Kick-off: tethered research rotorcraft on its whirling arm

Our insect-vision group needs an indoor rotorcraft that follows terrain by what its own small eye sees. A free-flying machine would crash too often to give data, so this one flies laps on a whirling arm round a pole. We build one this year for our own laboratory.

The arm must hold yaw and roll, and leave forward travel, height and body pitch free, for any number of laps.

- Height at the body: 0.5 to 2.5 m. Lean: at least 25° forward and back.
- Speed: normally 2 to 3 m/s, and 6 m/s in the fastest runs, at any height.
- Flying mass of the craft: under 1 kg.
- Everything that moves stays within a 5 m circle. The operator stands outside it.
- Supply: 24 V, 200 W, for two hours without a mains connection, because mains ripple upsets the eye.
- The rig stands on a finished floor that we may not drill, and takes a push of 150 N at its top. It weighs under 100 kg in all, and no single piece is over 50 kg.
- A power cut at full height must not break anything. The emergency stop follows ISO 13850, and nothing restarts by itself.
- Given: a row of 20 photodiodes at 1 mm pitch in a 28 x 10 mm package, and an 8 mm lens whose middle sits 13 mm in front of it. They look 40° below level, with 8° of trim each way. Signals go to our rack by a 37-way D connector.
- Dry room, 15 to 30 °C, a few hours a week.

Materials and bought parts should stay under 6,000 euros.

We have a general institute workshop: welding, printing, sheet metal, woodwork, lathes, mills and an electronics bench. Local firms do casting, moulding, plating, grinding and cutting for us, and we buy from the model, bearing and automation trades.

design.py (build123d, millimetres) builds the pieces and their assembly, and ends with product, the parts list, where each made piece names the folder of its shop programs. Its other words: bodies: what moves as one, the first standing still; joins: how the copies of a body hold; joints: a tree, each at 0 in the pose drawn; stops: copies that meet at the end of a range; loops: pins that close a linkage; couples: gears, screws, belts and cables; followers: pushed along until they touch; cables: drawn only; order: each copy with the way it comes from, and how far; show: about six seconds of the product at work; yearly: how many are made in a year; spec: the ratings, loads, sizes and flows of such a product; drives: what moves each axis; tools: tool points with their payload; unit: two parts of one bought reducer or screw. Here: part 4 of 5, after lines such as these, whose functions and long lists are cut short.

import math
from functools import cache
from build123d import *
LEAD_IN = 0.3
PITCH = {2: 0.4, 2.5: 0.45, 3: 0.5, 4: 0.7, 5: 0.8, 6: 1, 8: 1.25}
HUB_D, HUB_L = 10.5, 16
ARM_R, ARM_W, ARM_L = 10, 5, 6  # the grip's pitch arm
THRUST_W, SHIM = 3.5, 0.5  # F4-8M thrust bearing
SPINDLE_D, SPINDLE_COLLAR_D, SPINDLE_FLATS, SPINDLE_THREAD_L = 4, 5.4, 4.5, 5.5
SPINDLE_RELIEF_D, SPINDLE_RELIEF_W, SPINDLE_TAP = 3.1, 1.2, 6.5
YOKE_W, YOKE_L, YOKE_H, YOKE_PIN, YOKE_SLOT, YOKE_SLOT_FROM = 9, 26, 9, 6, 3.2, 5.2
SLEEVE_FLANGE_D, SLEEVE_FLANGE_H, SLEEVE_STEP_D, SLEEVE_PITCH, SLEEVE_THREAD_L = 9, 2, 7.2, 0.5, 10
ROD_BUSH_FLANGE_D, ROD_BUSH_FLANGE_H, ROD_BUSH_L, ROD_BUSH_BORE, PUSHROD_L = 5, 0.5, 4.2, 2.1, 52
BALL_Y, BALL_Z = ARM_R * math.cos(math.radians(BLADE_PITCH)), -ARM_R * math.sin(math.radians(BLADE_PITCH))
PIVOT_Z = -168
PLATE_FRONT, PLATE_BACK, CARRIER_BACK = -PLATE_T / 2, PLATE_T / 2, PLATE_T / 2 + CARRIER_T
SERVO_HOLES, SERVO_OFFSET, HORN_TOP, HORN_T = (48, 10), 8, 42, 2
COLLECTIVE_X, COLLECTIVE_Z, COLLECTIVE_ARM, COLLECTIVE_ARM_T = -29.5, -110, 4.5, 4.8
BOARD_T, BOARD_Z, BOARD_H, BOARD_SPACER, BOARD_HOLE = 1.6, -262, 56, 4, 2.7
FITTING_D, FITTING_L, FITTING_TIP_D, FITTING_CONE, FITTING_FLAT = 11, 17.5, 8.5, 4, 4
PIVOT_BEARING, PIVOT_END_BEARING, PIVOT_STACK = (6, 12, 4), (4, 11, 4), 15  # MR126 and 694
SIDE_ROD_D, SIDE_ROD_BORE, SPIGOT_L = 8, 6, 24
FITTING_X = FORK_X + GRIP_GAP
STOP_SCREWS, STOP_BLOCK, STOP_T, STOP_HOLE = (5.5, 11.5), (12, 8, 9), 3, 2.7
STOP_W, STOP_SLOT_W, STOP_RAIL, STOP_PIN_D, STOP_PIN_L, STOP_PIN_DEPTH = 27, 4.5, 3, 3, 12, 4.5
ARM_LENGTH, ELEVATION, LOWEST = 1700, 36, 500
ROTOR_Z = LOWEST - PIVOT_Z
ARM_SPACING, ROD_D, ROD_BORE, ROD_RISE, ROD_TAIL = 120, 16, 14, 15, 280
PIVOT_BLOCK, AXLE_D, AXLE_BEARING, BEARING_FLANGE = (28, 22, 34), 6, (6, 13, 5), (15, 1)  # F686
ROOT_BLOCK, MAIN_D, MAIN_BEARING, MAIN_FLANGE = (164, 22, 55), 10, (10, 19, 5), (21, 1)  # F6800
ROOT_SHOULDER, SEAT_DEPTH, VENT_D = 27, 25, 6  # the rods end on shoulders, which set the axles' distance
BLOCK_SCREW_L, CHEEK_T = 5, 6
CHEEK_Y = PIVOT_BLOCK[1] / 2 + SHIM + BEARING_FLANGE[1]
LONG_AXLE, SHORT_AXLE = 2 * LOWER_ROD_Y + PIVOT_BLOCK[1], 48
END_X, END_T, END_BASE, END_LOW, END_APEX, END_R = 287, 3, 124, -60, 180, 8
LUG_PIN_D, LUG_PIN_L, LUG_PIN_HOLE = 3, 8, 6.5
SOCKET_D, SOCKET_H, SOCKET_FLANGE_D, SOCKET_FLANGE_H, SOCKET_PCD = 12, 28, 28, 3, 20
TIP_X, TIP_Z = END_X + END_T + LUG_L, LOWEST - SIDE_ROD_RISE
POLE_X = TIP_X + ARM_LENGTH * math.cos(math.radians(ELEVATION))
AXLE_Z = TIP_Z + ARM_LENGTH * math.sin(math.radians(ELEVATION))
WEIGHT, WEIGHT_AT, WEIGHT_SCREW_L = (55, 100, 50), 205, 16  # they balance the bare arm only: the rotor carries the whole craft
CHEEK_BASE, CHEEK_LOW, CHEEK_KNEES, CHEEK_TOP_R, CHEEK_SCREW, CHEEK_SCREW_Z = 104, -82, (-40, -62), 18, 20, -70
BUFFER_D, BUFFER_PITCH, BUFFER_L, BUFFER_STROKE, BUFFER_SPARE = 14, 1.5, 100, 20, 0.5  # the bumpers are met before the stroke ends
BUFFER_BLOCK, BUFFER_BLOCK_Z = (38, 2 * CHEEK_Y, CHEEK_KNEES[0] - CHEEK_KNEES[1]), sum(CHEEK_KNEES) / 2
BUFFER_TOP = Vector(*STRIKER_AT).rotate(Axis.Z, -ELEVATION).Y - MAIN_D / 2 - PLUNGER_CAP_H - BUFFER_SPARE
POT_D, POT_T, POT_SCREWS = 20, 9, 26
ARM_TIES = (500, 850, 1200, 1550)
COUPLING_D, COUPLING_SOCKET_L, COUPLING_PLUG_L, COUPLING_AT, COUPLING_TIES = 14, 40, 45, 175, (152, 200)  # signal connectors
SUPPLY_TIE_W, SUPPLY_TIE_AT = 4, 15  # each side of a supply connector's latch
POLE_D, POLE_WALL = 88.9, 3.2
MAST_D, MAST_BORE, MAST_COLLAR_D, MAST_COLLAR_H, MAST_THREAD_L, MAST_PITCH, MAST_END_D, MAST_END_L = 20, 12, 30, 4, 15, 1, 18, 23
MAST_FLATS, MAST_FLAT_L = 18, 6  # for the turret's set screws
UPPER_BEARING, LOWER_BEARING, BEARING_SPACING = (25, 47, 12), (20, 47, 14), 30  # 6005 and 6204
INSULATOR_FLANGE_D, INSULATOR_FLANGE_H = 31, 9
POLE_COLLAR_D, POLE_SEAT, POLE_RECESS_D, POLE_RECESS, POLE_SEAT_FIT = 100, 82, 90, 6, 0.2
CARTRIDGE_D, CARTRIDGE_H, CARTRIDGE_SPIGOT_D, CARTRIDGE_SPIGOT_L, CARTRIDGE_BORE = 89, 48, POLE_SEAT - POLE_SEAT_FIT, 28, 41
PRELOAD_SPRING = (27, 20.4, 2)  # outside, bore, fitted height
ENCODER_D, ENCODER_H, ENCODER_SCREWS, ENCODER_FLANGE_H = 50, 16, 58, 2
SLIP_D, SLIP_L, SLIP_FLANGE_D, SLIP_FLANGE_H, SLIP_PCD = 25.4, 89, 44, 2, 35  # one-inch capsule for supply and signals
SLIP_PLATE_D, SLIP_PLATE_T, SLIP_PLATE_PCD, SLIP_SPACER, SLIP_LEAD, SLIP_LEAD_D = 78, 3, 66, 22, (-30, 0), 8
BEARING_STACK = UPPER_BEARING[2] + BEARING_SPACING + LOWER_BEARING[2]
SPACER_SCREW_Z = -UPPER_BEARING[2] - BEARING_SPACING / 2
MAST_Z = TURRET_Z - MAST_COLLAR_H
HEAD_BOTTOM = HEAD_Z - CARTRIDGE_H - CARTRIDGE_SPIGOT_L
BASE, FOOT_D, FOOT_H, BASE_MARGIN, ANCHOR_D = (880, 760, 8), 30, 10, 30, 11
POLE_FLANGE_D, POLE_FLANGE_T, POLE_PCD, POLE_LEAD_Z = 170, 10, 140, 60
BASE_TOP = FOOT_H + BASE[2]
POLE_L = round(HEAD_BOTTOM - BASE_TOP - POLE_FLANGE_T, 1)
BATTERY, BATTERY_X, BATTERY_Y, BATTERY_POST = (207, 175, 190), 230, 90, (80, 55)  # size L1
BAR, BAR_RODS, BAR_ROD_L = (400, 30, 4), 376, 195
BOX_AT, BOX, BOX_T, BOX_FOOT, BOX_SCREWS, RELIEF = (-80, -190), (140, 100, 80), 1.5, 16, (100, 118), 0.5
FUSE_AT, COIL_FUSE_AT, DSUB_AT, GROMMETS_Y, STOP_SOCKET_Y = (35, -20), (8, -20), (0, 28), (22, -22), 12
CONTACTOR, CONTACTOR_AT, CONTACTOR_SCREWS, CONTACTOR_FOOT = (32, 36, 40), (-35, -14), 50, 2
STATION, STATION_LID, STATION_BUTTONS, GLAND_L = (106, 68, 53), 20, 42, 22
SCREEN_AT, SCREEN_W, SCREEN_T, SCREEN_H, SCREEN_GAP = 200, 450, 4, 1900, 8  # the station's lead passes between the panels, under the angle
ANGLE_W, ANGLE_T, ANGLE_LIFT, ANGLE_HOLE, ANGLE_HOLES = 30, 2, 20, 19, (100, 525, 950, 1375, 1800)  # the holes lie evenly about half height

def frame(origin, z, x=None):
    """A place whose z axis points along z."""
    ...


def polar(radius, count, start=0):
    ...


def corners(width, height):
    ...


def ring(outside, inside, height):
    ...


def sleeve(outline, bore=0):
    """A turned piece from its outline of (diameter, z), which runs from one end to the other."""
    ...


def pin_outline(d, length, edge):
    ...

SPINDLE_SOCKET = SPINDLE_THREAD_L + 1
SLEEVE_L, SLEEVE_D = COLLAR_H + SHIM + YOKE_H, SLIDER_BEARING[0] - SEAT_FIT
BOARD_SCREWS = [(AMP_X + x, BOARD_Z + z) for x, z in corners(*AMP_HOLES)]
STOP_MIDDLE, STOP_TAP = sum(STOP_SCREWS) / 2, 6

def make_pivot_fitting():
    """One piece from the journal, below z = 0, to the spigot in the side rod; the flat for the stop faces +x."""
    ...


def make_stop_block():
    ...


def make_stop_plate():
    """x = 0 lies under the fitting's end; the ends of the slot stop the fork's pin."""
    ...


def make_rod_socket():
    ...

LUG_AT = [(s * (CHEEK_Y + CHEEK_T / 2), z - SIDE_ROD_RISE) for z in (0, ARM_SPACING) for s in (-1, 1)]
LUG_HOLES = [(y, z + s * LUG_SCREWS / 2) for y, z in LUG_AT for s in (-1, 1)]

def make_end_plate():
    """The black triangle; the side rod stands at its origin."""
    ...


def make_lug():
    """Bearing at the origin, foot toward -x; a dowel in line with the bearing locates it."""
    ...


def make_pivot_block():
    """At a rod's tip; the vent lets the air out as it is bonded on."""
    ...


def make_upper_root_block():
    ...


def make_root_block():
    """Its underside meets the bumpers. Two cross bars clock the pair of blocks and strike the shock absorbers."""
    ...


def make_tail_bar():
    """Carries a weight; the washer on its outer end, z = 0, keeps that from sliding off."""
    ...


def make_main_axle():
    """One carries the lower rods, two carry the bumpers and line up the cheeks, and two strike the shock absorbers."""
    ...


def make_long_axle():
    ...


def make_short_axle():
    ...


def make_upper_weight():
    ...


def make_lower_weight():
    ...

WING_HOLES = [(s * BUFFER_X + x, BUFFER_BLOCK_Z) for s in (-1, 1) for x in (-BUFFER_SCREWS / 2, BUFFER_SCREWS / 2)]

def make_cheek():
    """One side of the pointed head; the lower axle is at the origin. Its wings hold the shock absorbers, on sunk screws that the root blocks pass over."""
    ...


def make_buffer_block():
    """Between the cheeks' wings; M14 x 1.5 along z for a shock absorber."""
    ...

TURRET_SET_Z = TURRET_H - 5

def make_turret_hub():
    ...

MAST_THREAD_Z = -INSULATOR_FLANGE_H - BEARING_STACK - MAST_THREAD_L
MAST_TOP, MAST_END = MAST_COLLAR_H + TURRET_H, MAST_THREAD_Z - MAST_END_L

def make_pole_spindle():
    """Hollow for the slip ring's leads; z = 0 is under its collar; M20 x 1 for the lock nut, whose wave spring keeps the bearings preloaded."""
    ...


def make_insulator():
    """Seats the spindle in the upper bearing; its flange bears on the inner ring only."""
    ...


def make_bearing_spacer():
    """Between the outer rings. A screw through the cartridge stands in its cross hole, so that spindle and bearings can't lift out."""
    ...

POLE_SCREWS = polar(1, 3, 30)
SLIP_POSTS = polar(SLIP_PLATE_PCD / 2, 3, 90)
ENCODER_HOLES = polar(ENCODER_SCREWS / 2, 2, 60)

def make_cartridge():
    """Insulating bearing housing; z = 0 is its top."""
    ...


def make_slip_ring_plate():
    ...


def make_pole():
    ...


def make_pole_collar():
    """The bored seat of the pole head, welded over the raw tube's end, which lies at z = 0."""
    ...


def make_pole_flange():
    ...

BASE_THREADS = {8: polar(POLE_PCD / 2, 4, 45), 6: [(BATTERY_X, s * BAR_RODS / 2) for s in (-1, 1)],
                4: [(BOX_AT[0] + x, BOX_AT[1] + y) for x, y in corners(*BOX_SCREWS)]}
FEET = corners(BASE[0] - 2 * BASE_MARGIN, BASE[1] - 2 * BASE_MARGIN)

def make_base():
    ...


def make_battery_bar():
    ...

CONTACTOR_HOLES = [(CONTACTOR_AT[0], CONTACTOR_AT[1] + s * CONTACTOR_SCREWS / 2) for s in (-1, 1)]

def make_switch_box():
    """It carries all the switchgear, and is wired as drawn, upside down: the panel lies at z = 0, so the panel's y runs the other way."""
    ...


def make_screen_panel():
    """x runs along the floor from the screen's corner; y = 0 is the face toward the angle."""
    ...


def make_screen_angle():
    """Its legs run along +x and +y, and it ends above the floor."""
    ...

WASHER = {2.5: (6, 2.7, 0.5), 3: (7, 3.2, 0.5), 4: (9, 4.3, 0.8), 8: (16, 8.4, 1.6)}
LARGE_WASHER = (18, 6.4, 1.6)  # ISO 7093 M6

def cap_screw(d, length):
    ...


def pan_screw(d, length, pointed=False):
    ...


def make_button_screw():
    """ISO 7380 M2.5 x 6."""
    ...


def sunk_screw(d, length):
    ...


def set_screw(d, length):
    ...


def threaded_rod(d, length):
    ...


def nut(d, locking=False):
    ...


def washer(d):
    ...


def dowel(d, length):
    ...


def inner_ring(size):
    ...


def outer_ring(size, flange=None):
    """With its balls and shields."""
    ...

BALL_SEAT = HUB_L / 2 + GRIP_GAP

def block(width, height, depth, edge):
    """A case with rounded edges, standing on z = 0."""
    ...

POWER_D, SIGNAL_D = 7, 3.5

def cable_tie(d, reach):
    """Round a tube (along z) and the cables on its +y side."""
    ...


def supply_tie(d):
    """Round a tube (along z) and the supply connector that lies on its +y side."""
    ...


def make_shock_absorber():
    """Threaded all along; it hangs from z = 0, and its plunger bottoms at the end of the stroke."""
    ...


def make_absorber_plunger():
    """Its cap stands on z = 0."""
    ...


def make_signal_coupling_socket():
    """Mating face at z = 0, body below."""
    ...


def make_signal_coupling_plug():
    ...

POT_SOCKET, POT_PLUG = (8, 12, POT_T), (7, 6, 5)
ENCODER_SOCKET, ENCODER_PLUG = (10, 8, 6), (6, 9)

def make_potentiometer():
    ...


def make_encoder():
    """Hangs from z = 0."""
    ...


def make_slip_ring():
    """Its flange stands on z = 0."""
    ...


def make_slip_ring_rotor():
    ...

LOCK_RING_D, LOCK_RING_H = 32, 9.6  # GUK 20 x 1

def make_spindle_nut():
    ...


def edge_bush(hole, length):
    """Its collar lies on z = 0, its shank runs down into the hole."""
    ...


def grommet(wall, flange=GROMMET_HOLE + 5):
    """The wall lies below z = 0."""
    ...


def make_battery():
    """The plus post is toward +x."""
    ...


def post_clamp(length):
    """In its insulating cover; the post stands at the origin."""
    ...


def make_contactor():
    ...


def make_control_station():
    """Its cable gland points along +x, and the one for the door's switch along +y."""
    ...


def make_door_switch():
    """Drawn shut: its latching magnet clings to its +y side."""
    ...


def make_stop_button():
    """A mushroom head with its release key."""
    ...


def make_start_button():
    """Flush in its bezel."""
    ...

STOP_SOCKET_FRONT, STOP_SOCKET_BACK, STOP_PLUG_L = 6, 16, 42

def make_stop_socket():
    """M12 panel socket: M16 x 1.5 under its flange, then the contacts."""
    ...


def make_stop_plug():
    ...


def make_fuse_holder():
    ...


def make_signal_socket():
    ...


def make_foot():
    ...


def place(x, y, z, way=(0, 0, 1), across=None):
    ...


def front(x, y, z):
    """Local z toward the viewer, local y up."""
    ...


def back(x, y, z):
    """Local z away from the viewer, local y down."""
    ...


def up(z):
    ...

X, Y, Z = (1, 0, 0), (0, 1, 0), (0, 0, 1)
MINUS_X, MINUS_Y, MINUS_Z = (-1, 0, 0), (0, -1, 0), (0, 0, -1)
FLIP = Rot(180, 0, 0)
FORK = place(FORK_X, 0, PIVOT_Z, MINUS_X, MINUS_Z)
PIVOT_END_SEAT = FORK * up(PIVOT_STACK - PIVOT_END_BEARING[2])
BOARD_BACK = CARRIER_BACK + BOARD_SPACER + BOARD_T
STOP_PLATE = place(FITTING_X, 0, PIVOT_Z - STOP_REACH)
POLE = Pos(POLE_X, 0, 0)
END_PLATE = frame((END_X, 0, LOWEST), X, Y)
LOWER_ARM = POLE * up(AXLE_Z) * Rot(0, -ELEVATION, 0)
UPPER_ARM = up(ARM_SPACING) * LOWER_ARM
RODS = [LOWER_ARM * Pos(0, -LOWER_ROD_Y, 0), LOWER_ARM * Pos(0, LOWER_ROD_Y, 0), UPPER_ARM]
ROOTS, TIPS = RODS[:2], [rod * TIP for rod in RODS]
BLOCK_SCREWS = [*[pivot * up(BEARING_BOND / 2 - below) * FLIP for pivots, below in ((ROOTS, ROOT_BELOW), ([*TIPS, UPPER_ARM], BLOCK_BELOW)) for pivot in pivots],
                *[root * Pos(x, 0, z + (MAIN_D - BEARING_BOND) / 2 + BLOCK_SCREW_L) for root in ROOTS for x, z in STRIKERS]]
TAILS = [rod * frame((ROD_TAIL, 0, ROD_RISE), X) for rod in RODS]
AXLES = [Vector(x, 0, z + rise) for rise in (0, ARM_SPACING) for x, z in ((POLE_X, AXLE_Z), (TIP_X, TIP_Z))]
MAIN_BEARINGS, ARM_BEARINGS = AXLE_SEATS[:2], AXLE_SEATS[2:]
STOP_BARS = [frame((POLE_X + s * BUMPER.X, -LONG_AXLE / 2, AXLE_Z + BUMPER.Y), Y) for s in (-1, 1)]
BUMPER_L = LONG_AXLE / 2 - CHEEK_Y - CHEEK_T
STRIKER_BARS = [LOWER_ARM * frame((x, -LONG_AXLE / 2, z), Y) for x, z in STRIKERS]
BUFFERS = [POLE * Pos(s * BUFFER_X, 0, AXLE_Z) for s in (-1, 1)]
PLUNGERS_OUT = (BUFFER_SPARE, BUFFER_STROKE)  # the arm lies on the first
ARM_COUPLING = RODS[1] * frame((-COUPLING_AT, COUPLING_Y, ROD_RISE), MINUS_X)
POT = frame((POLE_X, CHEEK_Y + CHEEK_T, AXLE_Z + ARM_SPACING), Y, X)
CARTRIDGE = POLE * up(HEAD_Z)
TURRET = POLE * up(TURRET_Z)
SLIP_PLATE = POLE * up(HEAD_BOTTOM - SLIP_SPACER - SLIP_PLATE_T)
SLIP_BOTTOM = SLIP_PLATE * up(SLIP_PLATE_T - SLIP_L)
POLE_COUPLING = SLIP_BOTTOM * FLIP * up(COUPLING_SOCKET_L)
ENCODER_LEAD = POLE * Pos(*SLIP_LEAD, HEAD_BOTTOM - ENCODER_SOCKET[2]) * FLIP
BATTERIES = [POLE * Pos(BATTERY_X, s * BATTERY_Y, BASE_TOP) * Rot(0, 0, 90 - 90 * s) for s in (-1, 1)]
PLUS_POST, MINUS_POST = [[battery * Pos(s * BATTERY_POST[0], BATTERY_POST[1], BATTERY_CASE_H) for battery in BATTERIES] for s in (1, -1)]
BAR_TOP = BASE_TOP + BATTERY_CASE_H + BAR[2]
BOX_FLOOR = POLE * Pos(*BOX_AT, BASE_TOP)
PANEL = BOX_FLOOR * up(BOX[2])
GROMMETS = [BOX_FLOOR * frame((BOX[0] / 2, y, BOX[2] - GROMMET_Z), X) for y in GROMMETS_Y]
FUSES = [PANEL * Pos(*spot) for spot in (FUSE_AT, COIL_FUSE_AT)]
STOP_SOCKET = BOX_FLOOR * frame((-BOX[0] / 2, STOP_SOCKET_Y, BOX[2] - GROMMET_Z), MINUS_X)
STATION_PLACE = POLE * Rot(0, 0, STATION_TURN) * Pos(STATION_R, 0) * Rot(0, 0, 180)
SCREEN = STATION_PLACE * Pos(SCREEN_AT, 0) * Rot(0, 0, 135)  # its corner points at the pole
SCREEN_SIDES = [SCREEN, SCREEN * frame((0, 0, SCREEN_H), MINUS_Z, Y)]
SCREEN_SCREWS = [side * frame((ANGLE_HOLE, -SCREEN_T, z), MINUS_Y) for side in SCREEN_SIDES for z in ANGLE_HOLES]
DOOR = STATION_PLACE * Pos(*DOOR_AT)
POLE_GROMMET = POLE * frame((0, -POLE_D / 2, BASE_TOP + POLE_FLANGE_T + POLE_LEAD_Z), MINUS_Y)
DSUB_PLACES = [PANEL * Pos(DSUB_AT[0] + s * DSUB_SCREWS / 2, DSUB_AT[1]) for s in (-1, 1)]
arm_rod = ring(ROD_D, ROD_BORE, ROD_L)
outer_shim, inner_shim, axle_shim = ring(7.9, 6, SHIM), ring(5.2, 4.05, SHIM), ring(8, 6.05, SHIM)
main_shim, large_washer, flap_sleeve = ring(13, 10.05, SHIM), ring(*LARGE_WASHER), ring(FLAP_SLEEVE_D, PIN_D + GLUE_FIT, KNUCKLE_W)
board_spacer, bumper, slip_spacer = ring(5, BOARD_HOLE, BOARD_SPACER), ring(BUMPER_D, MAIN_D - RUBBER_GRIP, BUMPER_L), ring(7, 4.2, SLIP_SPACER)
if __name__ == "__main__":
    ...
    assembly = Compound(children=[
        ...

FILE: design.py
        *[spot * board_spacer for spot in [back(x, CARRIER_BACK, z) for x, z in BOARD_SCREWS] + [front(x, PLATE_BACK, z) for x, z in BOARD_SCREWS[2:]]],  # Board spacer
        *[front(x, PLATE_BACK, z) * sunk_screw(2.5, 12) for x, z in BOARD_SCREWS[:2]],  # Sunk board screw
        *[front(x, PLATE_BACK - BOARD_SPACER - BOARD_T, z) * pan_screw(2.5, 18) for x, z in BOARD_SCREWS[2:]],  # Board screw
        *[back(x, BOARD_BACK, z) * nut(2.5, True) for x, z in BOARD_SCREWS],  # Board nut
        # body pivot and side rod
        place(FITTING_X, 0, PIVOT_Z, X, MINUS_Z) * make_pivot_fitting(),  # Pivot fitting-1
        FORK * inner_ring(PIVOT_BEARING),  # Pivot bearing inner-1
        FORK * outer_ring(PIVOT_BEARING),  # Pivot bearing outer-1
        PIVOT_END_SEAT * inner_ring(PIVOT_END_BEARING),  # Pivot end bearing inner-1
        PIVOT_END_SEAT * outer_ring(PIVOT_END_BEARING),  # Pivot end bearing outer-1
        FORK * up(PIVOT_STACK) * washer(2.5),  # Pivot washer-1
        FORK * up(PIVOT_STACK + WASHER[2.5][2]) * make_button_screw(),  # Pivot screw-1
        FORK * frame((ARM_R + ARM_W / 2 - STOP_PIN_DEPTH, 0, ARM_L / 2), X) * dowel(STOP_PIN_D, STOP_PIN_L),  # Stop pin-1
        STOP_PLATE * make_stop_plate(),  # Stop plate-1
        STOP_PLATE * Pos(STOP_MIDDLE, 0, STOP_T) * make_stop_block(),  # Stop block-1
        *[STOP_PLATE * Pos(x, 0) * FLIP * sunk_screw(2.5, 16) for x in STOP_SCREWS],  # Stop screw
        place(FITTING_X + FITTING_L, 0, PIVOT_Z, X) * ring(SIDE_ROD_D, SIDE_ROD_BORE, END_X - FITTING_X - FITTING_L),  # Side rod-1
        # end piece
        END_PLATE * make_end_plate(),  # End plate-1
        END_PLATE * Rot(0, 180, 0) * make_rod_socket(),  # Rod socket-1
        *[END_PLATE * Pos(y, z, -SOCKET_FLANGE_H) * FLIP * cap_screw(3, 12) for y, z in polar(SOCKET_PCD / 2, 3, 90)],  # Socket screw
        *[END_PLATE * Pos(y, z, END_T) * nut(3, True) for y, z in polar(SOCKET_PCD / 2, 3, 90)],  # Socket nut
        *[frame((TIP_X, y + CHEEK_T / 2, LOWEST + z), MINUS_Y, X) * make_lug() for y, z in LUG_AT],  # Lug
        *[END_PLATE * Pos(y, z) * FLIP * cap_screw(3, 10) for y, z in LUG_HOLES],  # Lug screw
        *[END_PLATE * Pos(y, z) * dowel(LUG_PIN_D, LUG_PIN_L) for y, z in LUG_AT],  # Lug dowel
        # pantograph
        *[rod * frame((-ROOT_SHOULDER, 0, ROD_RISE), MINUS_X) * arm_rod for rod in RODS],  # Arm rod
        *[pivot * make_root_block() for pivot in ROOTS],  # Root block
        UPPER_ARM * make_upper_root_block(),  # Upper root block-1
        *[pivot * make_pivot_block() for pivot in TIPS],  # Pivot block
        *[spot * set_screw(4, BLOCK_SCREW_L) for spot in BLOCK_SCREWS],  # Block screw
        *[spot * make_main_axle() for spot in [frame(AXLES[0] - Vector(0, LONG_AXLE / 2), Y), *STOP_BARS, *STRIKER_BARS]],  # Main axle
        frame(AXLES[1] - Vector(0, LONG_AXLE / 2), Y) * make_long_axle(),  # Long axle-1
        *[frame(axis - Vector(0, y), Y) * make_short_axle() for axis, y in zip(AXLES[2:], (CHEEK_Y + CHEEK_T, SHORT_AXLE / 2))],  # Short axle
        *[seat * inner_ring(MAIN_BEARING) for seat in MAIN_BEARINGS],  # Main bearing inner
        *[seat * outer_ring(MAIN_BEARING, MAIN_FLANGE) for seat in MAIN_BEARINGS],  # Main bearing outer
        *[seat * up(-SHIM) * main_shim for seat in MAIN_BEARINGS],  # Main shim
        *[seat * inner_ring(AXLE_BEARING) for seat in ARM_BEARINGS],  # Arm bearing inner
        *[seat * outer_ring(AXLE_BEARING, BEARING_FLANGE) for seat in ARM_BEARINGS],  # Arm bearing outer
        *[seat * up(-SHIM) * axle_shim for seat in ARM_BEARINGS],  # Axle shim
        LOWER_ARM * Pos(WEIGHT_AT, 0, ROD_RISE) * make_lower_weight(),  # Lower weight-1
        UPPER_ARM * Pos(WEIGHT_AT, 0, ROD_RISE) * make_upper_weight(),  # Upper weight-1
        *[rod * Pos(WEIGHT_AT, 0, ROD_RISE + ROD_D / 2 + WEIGHT_SCREW_L) * set_screw(8, WEIGHT_SCREW_L) for rod in RODS],  # Weight screw
        *[tail * FLIP * make_tail_bar() for tail in TAILS],  # Tail bar
        *[tail * large_washer for tail in TAILS],  # Tail washer
        *[tail * up(LARGE_WASHER[2]) * cap_screw(6, 12) for tail in TAILS],  # Tail screw
        *[RODS[0] * frame((-along, 0, ROD_RISE), X, MINUS_Z) * Rot(0, 0, 180) * cable_tie(ROD_D, POWER_D) for along in ARM_TIES],  # Power tie
        *[RODS[1] * frame((-along, 0, ROD_RISE), X, MINUS_Z) * cable_tie(ROD_D, SIGNAL_D) for along in ARM_TIES],  # Signal tie
        ARM_COUPLING * make_signal_coupling_socket(),  # Arm socket-1
        ARM_COUPLING * make_signal_coupling_plug(),  # Arm plug-1
        *[RODS[1] * frame((-along, 0, ROD_RISE), X, MINUS_Z) * cable_tie(ROD_D, COUPLING_D) for along in COUPLING_TIES],  # Connector tie
        *[RODS[0] * frame((s * SUPPLY_TIE_AT - COUPLING_AT, 0, ROD_RISE), X, Z) * supply_tie(ROD_D) for s in (-1, 1)],  # Supply tie
        # pole head
        *[frame((POLE_X, s * CHEEK_Y, AXLE_Z), (0, s, 0), (-s, 0, 0)) * make_cheek() for s in (-1, 1)],  # Cheek
        *[frame((POLE_X + x, s * (CHEEK_Y + CHEEK_T), AXLE_Z + CHEEK_SCREW_Z), (0, s, 0)) * cap_screw(5, 16) for s in (-1, 1) for x in (-CHEEK_SCREW, CHEEK_SCREW)],  # Cheek screw
        *[bar * up(z) * bumper for bar in STOP_BARS for z in (0, LONG_AXLE - BUMPER_L)],  # Bumper
        *[spot * up(BUFFER_BLOCK_Z) * make_buffer_block() for spot in BUFFERS],  # Buffer block
        *[frame((POLE_X + x, s * (CHEEK_Y + CHEEK_T), AXLE_Z + z), (0, s, 0)) * sunk_screw(5, 16) for s in (-1, 1) for x, z in WING_HOLES],  # Buffer screw
        *[spot * up(BUFFER_TOP) * make_shock_absorber() for spot in BUFFERS],  # Shock absorber
        *[spot * up(BUFFER_TOP + out) * make_absorber_plunger() for spot, out in zip(BUFFERS, PLUNGERS_OUT)],  # Absorber plunger
        *[spot * up(CHEEK_KNEES[1]) * FLIP * nut(BUFFER_D) for spot in BUFFERS],  # Absorber nut
        POT * make_potentiometer(),  # Potentiometer-1
        POT * up(2) * ring(10, AXLE_D + 0.03, POT_T - 2),  # Potentiometer rotor-1
        POT * Pos(0, POT_SOCKET[1] + POT_PLUG[1] / 2, 3) * block(*POT_PLUG, 0.5),  # Potentiometer plug-1
        *[POT * Pos(s * POT_SCREWS / 2, 0, 1.5) * cap_screw(3, 6) for s in (-1, 1)],  # Potentiometer screw
        TURRET * make_turret_hub(),  # Turret hub-1
        *[TURRET * frame((s * (MAST_FLATS / 2 + 20), 0, TURRET_SET_Z), (s, 0, 0)) * set_screw(5, 20) for s in (-1, 1)],  # Turret screw
        POLE * up(MAST_Z) * make_pole_spindle(),  # Pole spindle-1
        POLE * up(MAST_Z + MAST_TOP) * edge_bush(MAST_BORE, 6),  # Spindle bush-1
        POLE * up(MAST_Z - INSULATOR_FLANGE_H) * FLIP * make_insulator(),  # Insulator-1
        CARTRIDGE * up(-UPPER_BEARING[2]) * inner_ring(UPPER_BEARING),  # Upper bearing inner-1
        CARTRIDGE * up(-UPPER_BEARING[2]) * outer_ring(UPPER_BEARING),  # Upper bearing outer-1
        CARTRIDGE * up(-BEARING_STACK) * inner_ring(LOWER_BEARING),  # Lower bearing inner-1
        CARTRIDGE * up(-BEARING_STACK) * outer_ring(LOWER_BEARING),  # Lower bearing outer-1
        CARTRIDGE * up(LOWER_BEARING[2] - BEARING_STACK) * make_bearing_spacer(),  # Bearing spacer-1
        CARTRIDGE * up(-BEARING_STACK) * FLIP * ring(*PRELOAD_SPRING),  # Preload spring-1
        CARTRIDGE * up(-BEARING_STACK - PRELOAD_SPRING[2]) * FLIP * make_spindle_nut(),  # Spindle nut-1
        CARTRIDGE * make_cartridge(),  # Cartridge-1
        CARTRIDGE * frame((0, -CARTRIDGE_D / 2, SPACER_SCREW_Z), MINUS_Y) * cap_screw(5, 25),  # Spacer screw-1
        POLE * up(HEAD_BOTTOM) * make_encoder(),  # Encoder-1
        POLE * up(HEAD_BOTTOM - ENCODER_H) * ring(24, MAST_END_D, ENCODER_H),  # Encoder hub-1
        ENCODER_LEAD * sleeve(pin_outline(*ENCODER_PLUG, LEAD_IN)),  # Encoder plug-1
        *[POLE * Pos(x, y, HEAD_BOTTOM - ENCODER_FLANGE_H) * FLIP * cap_screw(3, 10) for x, y in ENCODER_HOLES],  # Encoder screw
        SLIP_PLATE * make_slip_ring_plate(),  # Slip ring plate-1
        SLIP_PLATE * Pos(*SLIP_LEAD, SLIP_PLATE_T) * edge_bush(SLIP_LEAD_D, 4),  # Plate bush-1
        SLIP_PLATE * up(SLIP_PLATE_T) * make_slip_ring(),  # Slip ring-1
        SLIP_PLATE * up(SLIP_PLATE_T) * make_slip_ring_rotor(),  # Slip ring rotor-1
        POLE_COUPLING * make_signal_coupling_socket(),  # Slip ring socket-1
        POLE_COUPLING * make_signal_coupling_plug(),  # Slip ring plug-1
        SLIP_BOTTOM * frame((0, 0, SUPPLY_TIE_AT - COUPLING_SOCKET_L), Z, MINUS_Y) * supply_tie(COUPLING_D),  # Slip ring tie-1
        *[SLIP_PLATE * Pos(x, y, SLIP_PLATE_T + SLIP_FLANGE_H) * pan_screw(3, 6) for x, y in polar(SLIP_PCD / 2, 3)],  # Slip ring screw
        *[SLIP_PLATE * Pos(x, y, SLIP_PLATE_T) * slip_spacer for x, y in SLIP_POSTS],  # Slip ring spacer
        *[SLIP_PLATE * Pos(x, y) * FLIP * cap_screw(4, 35) for x, y in SLIP_POSTS],  # Slip plate screw
        # pole and base
        POLE * up(BASE_TOP + POLE_FLANGE_T) * make_pole(),  # Pole-1
        POLE * up(BASE_TOP + POLE_FLANGE_T + POLE_L) * make_pole_collar(),  # Pole collar-1
        *[POLE * frame((x * POLE_COLLAR_D / 2, y * POLE_COLLAR_D / 2, HEAD_BOTTOM + CARTRIDGE_SPIGOT_L / 2), (x, y, 0)) * cap_screw(5, 20) for x, y in POLE_SCREWS],  # Pole screw
        POLE_GROMMET * grommet(POLE_WALL + 1.5),  # Pole grommet-1
        POLE * up(BASE_TOP) * make_pole_flange(),  # Pole flange-1
        *[POLE * Pos(x, y, BASE_TOP + POLE_FLANGE_T) * washer(8) for x, y in BASE_THREADS[8]],  # Flange washer
        *[POLE * Pos(x, y, BASE_TOP + POLE_FLANGE_T + WASHER[8][2]) * cap_screw(8, 20) for x, y in BASE_THREADS[8]],  # Flange screw
        POLE * up(FOOT_H) * make_base(),  # Base-1
        *[POLE * Pos(x, y, FOOT_H) * make_foot() for x, y in FEET],  # Foot
        *[spot * make_battery() for spot in BATTERIES],  # Battery
        PLUS_POST[0] * post_clamp(70),  # Fused clamp-1
        *[post * post_clamp(45) for post in (PLUS_POST[1], *MINUS_POST)],  # Battery clamp
        POLE * Pos(BATTERY_X, 0, BAR_TOP - BAR[2]) * Rot(0, 0, 90) * make_battery_bar(),  # Battery bar-1
        *[POLE * Pos(x, y, FOOT_H + BAR_ROD_L) * threaded_rod(6, BAR_ROD_L) for x, y in BASE_THREADS[6]],  # Battery rod
        *[POLE * Pos(x, y, BAR_TOP) * nut(6, True) for x, y in BASE_THREADS[6]],  # Battery nut
        PANEL * FLIP * make_switch_box(),  # Switch box-1
        *[BOX_FLOOR * Pos(x, y, BOX_T) * cap_screw(4, 10) for x, y in corners(*BOX_SCREWS)],  # Box screw
        PANEL * Pos(*CONTACTOR_AT, -BOX_T) * FLIP * make_contactor(),  # Contactor-1
        *[PANEL * Pos(*spot) * pan_screw(4, 10) for spot in CONTACTOR_HOLES],  # Contactor screw
        *[PANEL * Pos(*spot, -BOX_T - CONTACTOR_FOOT) * FLIP * nut(4, True) for spot in CONTACTOR_HOLES],  # Contactor nut
        FUSES[0] * make_fuse_holder(),  # Fuse holder-1
        FUSES[0] * up(-BOX_T) * FLIP * ring(17, 12, 12 / 4),  # Fuse holder nut-1
        FUSES[1] * make_fuse_holder(),  # Coil fuse holder-1
        FUSES[1] * up(-BOX_T) * FLIP * ring(17, 12, 12 / 4),  # Coil fuse holder nut-1
        STOP_SOCKET * make_stop_socket(),  # Stop socket-1
        STOP_SOCKET * up(-BOX_T) * FLIP * ring(22, 16, 16 / 4),  # Stop socket nut-1
        STOP_SOCKET * up(STOP_SOCKET_FRONT) * make_stop_plug(),  # Stop plug-1
        PANEL * Pos(*DSUB_AT) * make_signal_socket(),  # Signal socket-1
        *[spot * up(1) * pan_screw(3, 8) for spot in DSUB_PLACES],  # Signal socket screw
        *[spot * up(-BOX_T) * FLIP * nut(3) for spot in DSUB_PLACES],  # Signal socket nut
        *[spot * grommet(BOX_T) for spot in GROMMETS],  # Box grommet
        # control station, outside the flight circle
        STATION_PLACE * make_control_station(),  # Control station-1
        STATION_PLACE * Pos(-STATION_BUTTONS / 2, 0, STATION[2]) * make_stop_button(),  # Stop button-1

        STATION_PLACE * Pos(STATION_BUTTONS / 2, 0, STATION[2]) * make_start_button(),  # Start button-1
        DOOR * make_door_switch(),  # Door switch-1
        SCREEN * make_screen_angle(),  # Screen angle-1
        *[side * make_screen_panel() for side in SCREEN_SIDES],  # Screen panel
        *[spot * pan_screw(4, 12) for spot in SCREEN_SCREWS],  # Screen screw
        *[spot * up(-SCREEN_T - ANGLE_T) * FLIP * nut(4, True) for spot in SCREEN_SCREWS],  # Screen nut
    ])


# ================================================================ the product
def named(name, *numbers):
    return [f"{name}-{n}" for n in numbers]


def every(name, count):
    return named(name, *range(1, count + 1))


def one(*names):
    return [f"{name}-1" for name in names]


def xyz(point):
    return [round(v, 3) for v in (point.position if isinstance(point, Location) else Vector(point))]


def at(x, y, z):
    """A point on the craft."""
    return xyz((x, y, ROTOR_Z + z))


def axis_of(location):
    return xyz(location.z_axis.direction)


# ---------------------------------------------------------------- pieces
ALUMINIUM, ACETAL, BRASS, STEEL, STAINLESS = "aluminium 6061-T6", "acetal (POM)", "brass C360", "mild steel S235", "stainless steel 303"
RED, BLACK_ANODISED = "#a81822 anodised aluminium", "#161616 anodised aluminium"
BLACK, WHITE, PLY, DARK_PLY, GREY = "#151515 plastic", "#e8e6de plastic", "#a07c48 varnish", "#6e5430 varnish", "dark grey paint"
MADE = {
    "Blade grip": ("aluminium 7075-T6", BLACK_ANODISED), "Pivot fork": ("aluminium 7075-T6", BLACK_ANODISED),
    "Hub": (ALUMINIUM, RED), "Spindle": ("alloy steel 42CrMo4", "blackened steel"), "Yoke": (ALUMINIUM, BLACK_ANODISED), "Slider sleeve": (BRASS, "brass"),
    "Slider spacer": (BRASS, "brass"), "Collar": (ALUMINIUM, RED), "Rod end": (ALUMINIUM, BLACK_ANODISED), "Rod bush": (BRASS, "brass"), "Rotor shaft": ("tool steel O1", "steel"), "Adapter": (ALUMINIUM, "aluminium"),
    "Ear pad": ("rubber EPDM", "black rubber"), "Frame plate": ("plywood", PLY), "Plate corner": (ALUMINIUM, "aluminium"), "Carrier": ("plywood", DARK_PLY), "Servo post": ("plywood", DARK_PLY), "Vane block": ("plywood", DARK_PLY), "Servo bearer": ("plywood", DARK_PLY),
    "Vane core": ("foam", "#d9d8c8 foam"), "Vane rib": ("plywood", "plywood"), "Vane spar": ("plywood", "plywood"), "Vane skin": ("card", "#8f5f26 card"), "Flap": ("phosphor bronze", "#8f5f26 paint"),
    "Flap pin": ("stainless steel 304", "stainless steel"), "Vane disc": ("ABS", BLACK), "Vane shaft": ("alloy steel 42CrMo4", "steel"), "Vane bush": (BRASS, "brass"), "Vane wire": ("stainless steel 304", "stainless steel"),
    "Tell-tale tag": ("card", "#cdbb98 card"), "Eye housing": ("PA12", BLACK), "Eye cover": (ACETAL, BLACK), "Lens ring": (ALUMINIUM, BLACK_ANODISED), "Eye bracket": ("brass C260", "brass"),
    "Foam tape": ("foam", "dark grey foam"), "Gyro shield": ("PA12", WHITE), "Inclinometer shield": ("PA12", WHITE), "Amplifier board": ("FR4", "green"),
    "Regulator board": ("FR4", "#b39a55 plastic"), "Pivot fitting": ("aluminium 7075-T6", RED), "Stop plate": (ALUMINIUM, "aluminium"), "Stop block": (BRASS, "brass"), "End plate": (ALUMINIUM, BLACK_ANODISED),
    "Rod socket": (ALUMINIUM, BLACK_ANODISED), "Lug": (ALUMINIUM, "aluminium"), "Pivot block": (ALUMINIUM, "aluminium"), "Long axle": (STAINLESS, "stainless steel"), "Short axle": (STAINLESS, "stainless steel"),
    "Lower weight": (STEEL, GREY), "Upper weight": (STEEL, GREY), "Cheek": (ALUMINIUM, "aluminium"), "Turret hub": (ALUMINIUM, "aluminium"), "Pole spindle": ("steel C45", "steel"), "Insulator": (ACETAL, WHITE),
    "Bearing spacer": (ACETAL, WHITE), "Cartridge": (ACETAL, BLACK), "Slip ring plate": (ALUMINIUM, "aluminium"), "Pole": (STEEL, GREY), "Pole flange": (STEEL, GREY),
    "Base": (STEEL, GREY), "Battery bar": (STEEL, GREY), "Switch box": ("steel DC01", "light grey paint"),
    "Root block": (ALUMINIUM, "aluminium"), "Main axle": (STAINLESS, "stainless steel"), "Tail bar": (ALUMINIUM, "aluminium"),
    "Upper root block": (ALUMINIUM, "aluminium"), "Buffer block": (ALUMINIUM, "aluminium"), "Pole collar": (STEEL, GREY), "Screen angle": (ALUMINIUM, "aluminium"), "Screen panel": ("polycarbonate", "clear"),
}
# On craft and arm, every thread in metal that has no lock nut or wave washer takes threadlocker: spindles, ball studs, yoke, set screws, end screws.
STANDARD = {
    "Grip bolt": "ISO4762 M3x16", "Grip nut": "ISO10511 M3", "End washer": "ISO7089 M2.5", "End screw": "ISO4762 M2.5x6", "Hub screw": "ISO4026 M3x3", "Link pin": "ISO2338 2x8", "Rod screw": "ISO7045 M2x10", "Rod nut": "ISO4032 M2",
    "Pushrod": f"ROD M2x{PUSHROD_L}", "Gearbox set screw": "ISO4026 M3x5", "Shaft set screw": "ISO4026 M3x5", "Clamp screw": "ISO7045 M4x20", "Clamp washer": "ISO7089 M4", "Clamp nut": "ISO10511 M4",
    "Bearer screw": "TAPPING 2.2x9.5", "Servo screw": "TAPPING 2.2x9.5", "Vane clip": "DIN6799 3.2", "Eye screw": "ISO7045 M2x10", "Eye thumb nut": "DIN466 M2", "Eye nut": "ISO10511 M2", "Eye insert": "INSERT M3x4",
    "Tilt washer": "DIN137 M3", "Tilt screw": "ISO4762 M3x6", "Bracket screw": "ISO7045 M2.5x8", "Bracket nut": "ISO10511 M2.5", "Tacho screw": "ISO7045 M2.5x10", "Tacho nut": "ISO10511 M2.5",
    "Sunk board screw": "ISO10642 M2.5x12", "Board screw": "ISO7045 M2.5x18", "Board nut": "ISO10511 M2.5", "Horn screw": "ISO7045 M2x8", "Stop screw": "ISO10642 M2.5x16", "Socket screw": "ISO4762 M3x12",
    "Socket nut": "ISO10511 M3", "Lug screw": "ISO4762 M3x10", "Block screw": "ISO4026 M4x5", "Weight screw": f"ISO4026 M8x{WEIGHT_SCREW_L}", "Cheek screw": "ISO4762 M5x16", "Potentiometer screw": "ISO4762 M3x6",
    "Turret screw": "ISO4026 M5x20", "Upper bearing inner": "BEARING 6005", "Upper bearing outer": "BEARING 6005", "Lower bearing inner": "BEARING 6204",
    "Lower bearing outer": "BEARING 6204", "Spacer screw": "ISO4762 M5x25", "Pivot washer": "ISO7089 M2.5", "Pivot screw": "ISO7380 M2.5x6", "Tail screw": "ISO4762 M6x12", "Encoder screw": "ISO4762 M3x10", "Slip ring screw": "ISO7045 M3x6",
    "Slip plate screw": "ISO4762 M4x35", "Pole screw": "ISO4762 M5x20", "Flange washer": "ISO7089 M8", "Flange screw": "ISO4762 M8x20", "Foot": f"FOOT {FOOT_D}x{FOOT_H}", "Battery rod": f"ROD M6x{BAR_ROD_L}",
    "Battery nut": "ISO7040 M6", "Box screw": "ISO4762 M4x10", "Contactor screw": "ISO7045 M4x10", "Contactor nut": "ISO10511 M4", "Signal socket screw": "ISO7045 M3x8", "Signal socket nut": "ISO4032 M3",
    "Lug dowel": f"ISO2338 {LUG_PIN_D}x{LUG_PIN_L}", "Buffer screw": "ISO10642 M5x16", "Absorber nut": "ISO4035 M14x1.5",
    "Screen screw": "ISO7045 M4x12", "Screen nut": "ISO10511 M4",
}
# What is sold as one: {piece: (finish, grams)}
UNITS = {
    "brushless motor 24 V 200 W with Hall sensors and planetary gearbox 3.7:1": {
        "Motor can": ("#d5d2c8 aluminium", 28), "Motor cap": ("aluminium", 12), "Motor stator": ("steel", 85), "Motor winding": ("copper", 42), "Hall board": ("green plastic", 1), "Motor rotor": ("steel", 44),
        "Motor bearing inner": ("steel", 0.6), "Motor bearing outer": ("steel", 1.2), "Sun gear": ("steel", 1.6), "Planet gear": ("brass", 1.5), "Ring gear": ("blackened steel", 17), "Planet carrier": ("steel", 13),
        "Gearbox flange": (RED, 9), "Gearbox nose": (RED, 12), "Output bearing inner": ("steel", 0.9), "Output bearing outer": ("steel", 1.7)},
    "model helicopter blade 134 mm, foam-cored glass fibre, 5 mm root, sold as a matched and balanced pair": {"Blade": ("#c9cbd2 plastic", 10)},
    "rubber-lined two-screw pipe clamp 38 mm": {"Clamp half": ("#6f6a32 zinc steel", 11), "Clamp liner": ("black rubber", 2)},
    "ball bearing MR84ZZ 4 x 8 x 3": {"Grip bearing inner": ("steel", 0.2), "Grip bearing outer": ("steel", 0.4)},
    "thrust ball bearing F4-8M 4 x 8 x 3.5": {"Thrust race": ("steel", 0.25), "Thrust cage": ("brass", 0.45)},
    "ball bearing MR106ZZ 6 x 10 x 3": {"Slider bearing inner": ("steel", 0.3), "Slider bearing outer": ("steel", 0.5)},
    "ball bearing MR126ZZ 6 x 12 x 4, lightly oiled": {"Pivot bearing inner": ("steel", 0.6), "Pivot bearing outer": ("steel", 1.1)},
    "ball bearing 694ZZ 4 x 11 x 4, lightly oiled": {"Pivot end bearing inner": ("steel", 0.5), "Pivot end bearing outer": ("steel", 1.2)},
    "flanged ball bearing F6800ZZ 10 x 19 x 5": {"Main bearing inner": ("steel", 1.8), "Main bearing outer": ("steel", 4.3)},
    "flanged ball bearing F686ZZ 6 x 13 x 5": {"Arm bearing inner": ("steel", 0.9), "Arm bearing outer": ("steel", 2.1)},
    "shim ring 6 x 7.9 x 0.5": {"Outer shim": ("steel", 0.08)},
    "shim ring 4 x 5.2 x 0.5": {"Inner shim": ("steel", 0.04)},
    "shim ring 6 x 8 x 0.5": {"Axle shim": ("steel", 0.09)},
    "shim ring 10 x 13 x 0.5": {"Main shim": ("steel", 0.2)},
    "hardened dowel pin ISO 8734 3 x 12": {"Stop pin": ("blackened steel", 0.7)},
    "large washer ISO 7093, 6.4 x 18 x 1.6": {"Tail washer": ("zinc steel", 2.8)},
    "brass shim ring 6 x 8 x 0.5": {"Slider shim": ("brass", 0.09)},
    "ball link 20 mm with captive 4.8 mm ball on an M2 stand-off": {"Ball stud": ("steel", 1), "Pitch link": ("#b9b9bd plastic", 0.4)},
    "standard servo 5 V 0.3 N m with short arm horn, tapped M2": {"Collective servo": (BLACK, 42), "Collective horn": (BLACK, 3)},
    "standard servo 5 V 0.3 N m with disc horn": {"Vane servo": (BLACK, 42), "Vane horn": (BLACK, 3)},
    "linear photodiode array, common cathode, 20 elements at 1 mm": {"Photodiode array": ("dark grey plastic", 3)},
    "aspheric plastic lens 8 mm, focal length 24 mm": {"Lens": ("clear", 0.1)},
    "piezo rate gyroscope 5 V 0.1 W": {"Gyroscope": ("dark grey plastic", 28)},
    "inclinometer 5 V 0.1 W, +-45 degrees": {"Inclinometer": ("dark grey plastic", 48)},
    "aluminium foil tape 25 mm with conductive adhesive, 0.3 m": {"Gyro foil": ("aluminium", 1.8)},
    "aluminium foil tape 25 mm with conductive adhesive, 0.4 m": {"Inclinometer foil": ("aluminium", 2.5)},
    "clear adhesive tape 19 mm, cut to length": {"Thread tape": ("clear", 0.05)},
    "brushless speed controller 24 V 30 A in shrink sleeve": {"Speed controller": ("#a81c1c plastic", 58)},
    "cable tie 2.5 x 140": {"Controller tie": ("#5a1414 plastic", 0.3)},
    "cable tie 4 x 100": {"Power tie": (BLACK, 0.4)},
    "cable tie 4 x 80": {"Signal tie": (BLACK, 0.4)},
    "cable tie 4 x 120": {"Connector tie": (BLACK, 0.5)},
    "cable tie 4 x 140": {"Supply tie": (BLACK, 0.6)},
    "cable tie 4 x 110": {"Slip ring tie": (BLACK, 0.5)},
    "aluminium P-clip 7 mm with soft coating": {"Cable clip": (BLACK, 0.5)},
    "5-way plug and header, 2.5 mm": {"Hall plug": ("#ddd8c4 plastic", 0.8), "Hall header": (BLACK, 0.6)},
    "model radio receiver 5 V 0.1 W, 4 sockets": {"Receiver": (BLACK, 28)},
    "keyed 3-way servo plug": {"Servo plug": (BLACK, 0.4)},
    "polarised, latching 2-way power connector 30 A, touch-proof": {"Supply socket": (BLACK, 4), "Supply plug": (BLACK, 5)},
    "reflective optical sensor 5 V": {"Speed sensor": ("#c8c4b8 plastic", 0.7)},
    "tachometer pulse amplifier 5 V 0.1 W, potted": {"Tacho module": (BLACK, 3)},
    "pre-wired red LED lamp 3 mm, 5 V": {"Lamp sleeve": (BLACK, 0.3), "Lamp": ("#8c1420 plastic", 0.1)},
    "nylon spacer 5 x 2.7 x 4": {"Board spacer": (WHITE, 0.07)},
    "nylon spacer 7 x 4.2 x 22": {"Slip ring spacer": (WHITE, 0.6)},
    "carbon fibre tube 8 x 6, cut to length": {"Side rod": ("#2b2a26 plastic", 7)},
    "carbon fibre tube 16 x 14, cut to length": {"Arm rod": ("#2b2a26 plastic", 121)},
    "rubber tube 4 x 2, cut to length": {"Flap sleeve": ("black rubber", 0.07)},
    "rubber sleeve 16 x 9.5, cut to length": {"Bumper": ("black rubber", 3.6)},
    "hydraulic shock absorber M14 x 1.5, stroke 20 mm, 30 J, with return spring and cap": {"Shock absorber": ("blackened steel", 85), "Absorber plunger": ("steel", 8)},
    "keyed push-pull connector pair 14 mm, 26 crimp contacts": {"Arm socket": ("chrome", 16), "Arm plug": ("chrome", 20)},
    "hollow-shaft potentiometer 10 k, 6 mm, with keyed 3-way plug": {"Potentiometer": ("blue plastic", 6), "Potentiometer rotor": (WHITE, 1), "Potentiometer plug": (WHITE, 0.3)},
    "hollow-shaft optical encoder 5 V, 1024 lines, with clamping hub and keyed plug": {"Encoder": (BLACK, 45), "Encoder hub": ("aluminium", 9), "Encoder plug": (BLACK, 1)},
    "capsule slip ring, 2 power ways 20 A on 2.5 mm2 leads, and 36 signal ways 2 A with flying leads above and a keyed push-pull connector below": {
        "Slip ring": (BLACK, 85), "Slip ring rotor": ("brass", 32), "Slip ring socket": ("chrome", 16), "Slip ring plug": ("chrome", 20)},
    "wave spring 20.4 x 27, free height 4, 300 N at 2": {"Preload spring": ("steel", 3)},
    "nylon-insert lock nut for bearings, GUK 20 x 1": {"Spindle nut": ("zinc steel", 26)},
    "rubber cable bush for a 12 mm hole": {"Spindle bush": ("black rubber", 0.3)},
    "rubber cable bush for an 8 mm hole": {"Plate bush": ("black rubber", 0.2)},
    "rubber grommet 20 x 15 for tube": {"Pole grommet": ("black rubber", 2)},
    "rubber grommet 20 x 15 for sheet": {"Box grommet": ("black rubber", 1.5)},
    "lead-acid car battery 12 V 44 Ah, size L1": {"Battery": (BLACK, 12000)},
    "battery post clamp with insulating cover": {"Battery clamp": (BLACK, 60)},
    "battery post clamp with 20 A fuse and insulating cover": {"Fused clamp": ("red plastic", 90)},
    "contactor 24 V coil with suppressor diode, 40 A, with a make auxiliary contact": {"Contactor": ("dark grey plastic", 90)},
    "control station with key-release emergency stop button, start button and two cable glands, 24 V 3 A": {
        "Control station": ("yellow plastic", 150), "Stop button": ("red plastic", 70), "Start button": ("green plastic", 30)},
    "coded magnetic door switch 24 V 0.5 A with latching magnet": {"Door switch": (BLACK, 80)},
    "keyed M12 connector, 3 ways, 4 A: panel socket and screw-locked plug": {"Stop socket": ("brass", 14), "Stop socket nut": ("brass", 4), "Stop plug": (BLACK, 16)},
    "panel fuse holder with 15 A fuse": {"Fuse holder": (BLACK, 13), "Fuse holder nut": (BLACK, 1)},
    "panel fuse holder with 1 A fuse": {"Coil fuse holder": (BLACK, 13), "Coil fuse holder nut": (BLACK, 1)},
    "D-sub socket DC-37": {"Signal socket": ("zinc steel", 16)},
}
pieces = {name: {"folder": name.lower().replace(" ", "_").replace("-", "_"), "material": material, "finish": finish} for name, (material, finish) in MADE.items()}
pieces |= {name: {"bought": size} for name, size in STANDARD.items()}
pieces |= {name: {"bought": unit, "finish": finish, "grams": grams} for unit, parts in UNITS.items() for name, (finish, grams) in parts.items()}
for name in ("Clamp liner", "Flap sleeve", "Bumper", "Pole grommet", "Box grommet", "Spindle bush", "Plate bush"):
    pieces[name]["material"] = "rubber"
for name, finish in (("Eye thumb nut", RED), ("Clamp screw", "brass"), ("Gearbox set screw", "blackened steel"), ("Shaft set screw", "blackened steel")):
    pieces[name]["finish"] = finish


def thread(male, d, start, end, pitch=None):
    return {"male": male, "d": d, "pitch": pitch or PITCH[d], "from": xyz(start), "to": xyz(end)}


pieces["Ball stud"]["threads"] = [thread(True, 2, (0, 0, BALL_SEAT), (0, 0, BALL_SEAT + 5))]
pieces["Blade grip"]["threads"] = [thread(False, 2, (ARM_R, 0, 0), (ARM_R, 0, ARM_L))]
pieces["Spindle"]["threads"] = [thread(True, 4, (0, 0, -SPINDLE_RELIEF_W), (0, 0, -SPINDLE_THREAD_L))]
pieces["Hub"]["threads"] = [thread(False, 4, (0, 0, s * HUB_L / 2), (0, 0, s * (HUB_L / 2 - SPINDLE_SOCKET))) for s in (1, -1)]
pieces["Slider sleeve"]["threads"] = [thread(True, 6, (0, 0, SLEEVE_L), (0, 0, SLEEVE_L - YOKE_H), SLEEVE_PITCH)]
for name, d, pitch, length in (("Stop socket", 16, 1.5, 10), ("Fuse holder", 12, 1, 9), ("Coil fuse holder", 12, 1, 9)):
    pieces[name]["threads"] = [thread(True, d, (0, 0, 0), (0, 0, -length), pitch)]
    pieces[f"{name} nut"]["threads"] = [thread(False, d, (0, 0, 0), (0, 0, d / 4), pitch)]
pieces["Collective horn"]["threads"] = [thread(False, 2, (0, COLLECTIVE_ARM, HORN_TOP), (0, COLLECTIVE_ARM, HORN_TOP - COLLECTIVE_ARM_T))]
pieces["Shock absorber"]["threads"] = [thread(True, BUFFER_D, (0, 0, 0), (0, 0, -BUFFER_L), BUFFER_PITCH)]
pieces["Buffer block"]["threads"] = [thread(False, BUFFER_D, (0, 0, BUFFER_BLOCK[2] / 2), (0, 0, -BUFFER_BLOCK[2] / 2), BUFFER_PITCH)]
pieces["Spindle nut"]["threads"] = [thread(False, MAST_D, (0, 0, 0), (0, 0, LOCK_RING_H), MAST_PITCH)]
pieces["Pole spindle"]["threads"] = [thread(True, MAST_D, (0, 0, MAST_THREAD_Z), (0, 0, MAST_THREAD_Z + MAST_THREAD_L), MAST_PITCH)]
pieces["Base"]["threads"] = [thread(False, size, (x, y, 0), (x, y, BASE[2])) for size, places in BASE_THREADS.items() for x, y in places]
pieces["Yoke"]["threads"] = [thread(False, 6, (0, 0, 0), (0, 0, YOKE_H), SLEEVE_PITCH)]

# ---------------------------------------------------------------- what moves as one
GEARED_MOTOR = [*one("Motor can", "Motor cap", "Motor stator", "Motor winding", "Hall board", "Ring gear", "Gearbox flange", "Gearbox nose"), *every("Motor bearing outer", 2), *every("Output bearing outer", 2)]
MOTOR_ROTOR = [*one("Motor rotor", "Sun gear"), *every("Motor bearing inner", 2)]
MOTOR_OUTPUT = [*one("Planet carrier"), *every("Planet gear", 3), *every("Output bearing inner", 2)]  # the planets also turn on their pins


def on_spindle(k):
    return [*(f"{name}-{k}" for name in ("Spindle", "Thrust cage", "Inner shim", "End washer", "End screw")), *named("Grip bearing inner", 2 * k - 1, 2 * k)]


def in_grip(k):
    return [*(f"{name}-{k}" for name in ("Thrust race", "Outer shim", "Grip bolt", "Grip nut")), *named("Grip bearing outer", 2 * k - 1, 2 * k)]


ARM_CABLE_TIES = [*every("Power tie", len(ARM_TIES)), *every("Signal tie", len(ARM_TIES)), *every("Supply tie", 2)]
bodies = {
    "base": [],
    "turret": [*one("Turret hub", "Pole spindle", "Insulator", "Upper bearing inner", "Lower bearing inner", "Preload spring", "Spindle nut", "Spindle bush", "Encoder hub",
                    "Slip ring rotor", "Potentiometer", "Potentiometer plug"),
               *(copy for name in ("Turret screw", "Cheek", "Potentiometer screw", "Main bearing outer", "Buffer block", "Shock absorber", "Absorber nut") for copy in every(name, 2)),
               *every("Cheek screw", 4), *named("Main axle", 2, 3), *every("Bumper", 4), *every("Buffer screw", 8), *named("Arm bearing outer", 3, 4)],
    "low plunger": ["Absorber plunger-1"],
    "high plunger": ["Absorber plunger-2"],
    "lower arm": [*named("Block screw", 1, 2, 3, 4, 7, 8, 9, 10), *named("Main axle", 1, 4, 5), *one("Long axle", "Lower weight", "Arm socket", "Arm plug"), "Supply socket-2", "Supply plug-2",
                  *(copy for name in ("Arm rod", "Root block", "Pivot block", "Main bearing inner", "Main shim", "Arm bearing inner", "Axle shim", "Tail bar", "Tail washer", "Tail screw", "Weight screw", "Connector tie")
                    for copy in every(name, 2)), *ARM_CABLE_TIES],
    "upper arm": ["Arm rod-3", "Upper root block-1", "Pivot block-3", *named("Block screw", 5, 6), *every("Short axle", 2), *named("Arm bearing inner", 3, 4, 5, 6), *named("Axle shim", 3, 4, 5, 6),
                  "Upper weight-1", "Weight screw-3", "Tail bar-3", "Tail washer-3", "Tail screw-3", "Potentiometer rotor-1"],
    "end piece": [*one("End plate", "Rod socket", "Side rod", "Pivot fitting", "Pivot bearing inner", "Pivot end bearing inner", "Pivot washer", "Pivot screw", "Stop block", "Stop plate"),
                  *every("Socket screw", 3), *every("Socket nut", 3), *every("Lug", 4), *every("Lug dowel", 4), *every("Lug screw", 8), *named("Arm bearing outer", 1, 2, 5, 6), *every("Stop screw", 2)],
    "craft": [*GEARED_MOTOR, "Grip bolt-3", "Grip nut-3", *one("Pivot fork", "Stop pin", "Frame plate", "Plate corner", "Carrier", "Vane block", "Servo bearer", "Collective servo", "Vane servo", "Eye bracket", "Cable clip",
                                               "Gyroscope", "Gyro shield", "Inclinometer", "Inclinometer shield", "Speed controller", "Controller tie", "Hall plug", "Hall header", "Receiver", "Supply socket",
                                               "Supply plug", "Speed sensor", "Tacho module", "Tacho screw", "Tacho nut", "Lamp sleeve", "Lamp", "Amplifier board", "Regulator board",
                                               "Gyro foil", "Inclinometer foil", "Pivot bearing outer", "Pivot end bearing outer"),
              *(copy for name in ("Clamp half", "Clamp liner", "Clamp screw", "Clamp washer", "Clamp nut", "Servo post", "Bearer screw", "Vane bush", "Bracket screw", "Bracket nut", "Sunk board screw", "Board screw")
                for copy in every(name, 2)), *every("Ear pad", 8), *every("Servo screw", 8), *every("Foam tape", 5), *every("Servo plug", 4), *every("Board spacer", 6), *every("Board nut", 4)],
    "motor rotor": MOTOR_ROTOR,
    "rotor": [*MOTOR_OUTPUT, *one("Adapter", "Rotor shaft", "Hub"), *every("Gearbox set screw", 2), *every("Shaft set screw", 2), *every("Hub screw", 2), *on_spindle(1), *on_spindle(2)],
    "slider": [*one("Yoke", "Slider sleeve", "Slider spacer", "Slider shim"), *every("Link pin", 2), *every("Slider bearing inner", 2)],
    "collar": [*one("Collar", "Rod bush", "Rod screw"), *every("Slider bearing outer", 2)],
    **{f"blade {k}": [*(f"{name}-{k}" for name in ("Blade", "Blade grip", "Ball stud")), *in_grip(k)] for k in (1, 2)},
    **{f"link {k}": [f"Pitch link-{k}"] for k in (1, 2)},
    "collective horn": ["Collective horn-1", "Rod bush-2", "Horn screw-1"],
    "pushrod": ["Pushrod-1", *every("Rod end", 2), *every("Rod nut", 2)],
    "vane horn": ["Vane horn-1"],
    "vane wire": ["Vane wire-1"],
    "vane": [*one("Vane core", "Flap pin", "Vane disc", "Vane shaft"), *every("Vane rib", 2), *every("Vane spar", 2), *every("Vane skin", 2), *every("Vane clip", 2), *every("Flap sleeve", 2)],
    "flap": one("Flap", "Thread tape", "Tell-tale tag"),  # the tag swings free on its thread
    "eye": [*one("Eye housing", "Eye cover", "Photodiode array", "Lens", "Lens ring", "Eye thumb nut", "Eye nut", "Eye insert", "Tilt washer", "Tilt screw"), *every("Eye screw", 2)],
}


def joined(kind, host, *copies):
    return [[copy, host, kind] for copy in copies]


ROD_ROOTS = [*every("Root block", 2), "Upper root block-1"]
joins = [
    *joined("glue", "Yoke-1", *every("Link pin", 2)),  # retaining compound
    *joined("glue", "Collar-1", *every("Slider bearing outer", 2)),  # retaining compound
    *joined("glue", "Frame plate-1", "Carrier-1", "Plate corner-1", *every("Servo post", 2), "Speed sensor-1", "Lamp sleeve-1"),
    *joined("clamp", "Motor can-1", *every("Clamp liner", 2)),
    *joined("glue", "Carrier-1", "Plate corner-1", "Vane block-1", "Servo bearer-1", "Supply socket-1", *every("Foam tape", 5), *every("Sunk board screw", 2)),
    *joined("glue", "Vane block-1", *every("Vane bush", 2)),
    *joined("glue", "Vane core-1", *every("Vane rib", 2), *every("Vane spar", 2), *every("Vane skin", 2), "Vane shaft-1"),
    *joined("glue", "Vane disc-1", "Vane rib-1", "Vane shaft-1"),
    *joined("glue", "Flap pin-1", *every("Vane rib", 2), *every("Flap sleeve", 2)),
    ["Thread tape-1", "Flap-1", "glue"],
    *joined("snap", "Vane shaft-1", *every("Vane clip", 2)),
    *joined("glue", "Eye housing-1", "Lens ring-1", "Photodiode array-1"),  # silicone, which can be cut
    ["Eye insert-1", "Eye housing-1", "press"],  # knurled and melted in
    *joined("glue", "Gyroscope-1", "Foam tape-1", "Gyro shield-1"),
    *joined("glue", "Inclinometer-1", "Foam tape-2", "Inclinometer shield-1"),
    *[[f"{name} foil-1", f"{name} shield-1", "glue"] for name in ("Gyro", "Inclinometer")],
    *joined("glue", "Speed controller-1", *named("Foam tape", 3, 4), "Hall header-1"),
    ["Controller tie-1", "Speed controller-1", "tie"], ["Receiver-1", "Foam tape-5", "glue"],
    *joined("press", "Receiver-1", *every("Servo plug", 4)),  # held by their contact springs
    *joined("glue", "Pivot fork-1", *one("Stop pin", "Pivot bearing outer", "Pivot end bearing outer")),  # retaining compound, which lets go when warmed
    ["Pivot bearing inner-1", "Pivot fitting-1", "glue"],
    *joined("glue", "Side rod-1", "Pivot fitting-1", "Rod socket-1"),
    *[join for k, root in enumerate(ROD_ROOTS, 1) for join in (*joined("glue", f"Arm rod-{k}", root, f"Pivot block-{k}"), [f"Tail bar-{k}", root, "glue"])],  # they cure with the blocks on their axles
    *[[f"Lug dowel-{k}", f"Lug-{k}", "press"] for k in range(1, 5)],
    *[[f"Main bearing outer-{k}", f"Cheek-{k}", "glue"] for k in (1, 2)],  # the arm's bearings take a weak retaining compound, and can be pressed out
    *joined("glue", "Main axle-1", *every("Main bearing inner", 2)),
    *[[f"Arm bearing inner-{k}", ("Long axle-1", "Short axle-1", "Short axle-2")[(k - 1) // 2], "glue"] for k in range(1, 7)],
    *[[f"Arm bearing outer-{k}", host, "glue"] for k, host in enumerate([*every("Lug", 2), *every("Cheek", 2), *named("Lug", 3, 4)], 1)],
    *[[f"Bumper-{k}", f"Main axle-{(k + 3) // 2}", "press"] for k in range(1, 5)],  # stretched on; they keep their bars in the cheeks
    ["Slip ring tie-1", "Slip ring socket-1", "tie"], ["Slip ring tie-1", "Supply socket-3", "tie"],
    *joined("tie", "Arm rod-1", *every("Power tie", len(ARM_TIES)), *every("Supply tie", 2)),
    ["Supply tie-1", "Supply socket-2", "tie"], ["Supply tie-2", "Supply plug-2", "tie"],
    *joined("tie", "Arm rod-2", *every("Signal tie", len(ARM_TIES)), *every("Connector tie", 2)),
    ["Connector tie-1", "Arm socket-1", "tie"], ["Connector tie-2", "Arm plug-1", "tie"],
    ["Potentiometer rotor-1", "Short axle-1", "glue"], ["Slip ring rotor-1", "Pole spindle-1", "glue"],  # silicone, which can be pulled apart
    ["Encoder hub-1", "Pole spindle-1", "glue"],  # its own clamp ring holds it
    ["Spindle bush-1", "Pole spindle-1", "press"], ["Plate bush-1", "Slip ring plate-1", "press"],
    *joined("weld", "Pole-1", "Pole flange-1", "Pole collar-1"),  # fillet welds all round
    ["Pole grommet-1", "Pole-1", "snap"],
    *joined("snap", "Switch box-1", *every("Box grommet", 2)),
    *joined("glue", "Base-1", *every("Foot", 4)),
    *joined("rests", "Base-1", *every("Battery", 2)),  # the bar also holds them down
    *joined("clamp", "Battery-1", "Fused clamp-1", "Battery clamp-2"), *joined("clamp", "Battery-2", *named("Battery clamp", 1, 3)),
]


# ---------------------------------------------------------------- axes
def hinge(name, on, moves, point, axis, span=None, **more):
    return {"name": name, "type": "hinge", "on": on, "moves": moves, "at": xyz(point), "axis": xyz(axis), **({"range": span} if span else {}), **more}


def slider_lift(pitch):
    """How far the slider stands above its drawn place at that blade angle."""
    return -BALL_Z - ARM_R * math.sin(math.radians(pitch))
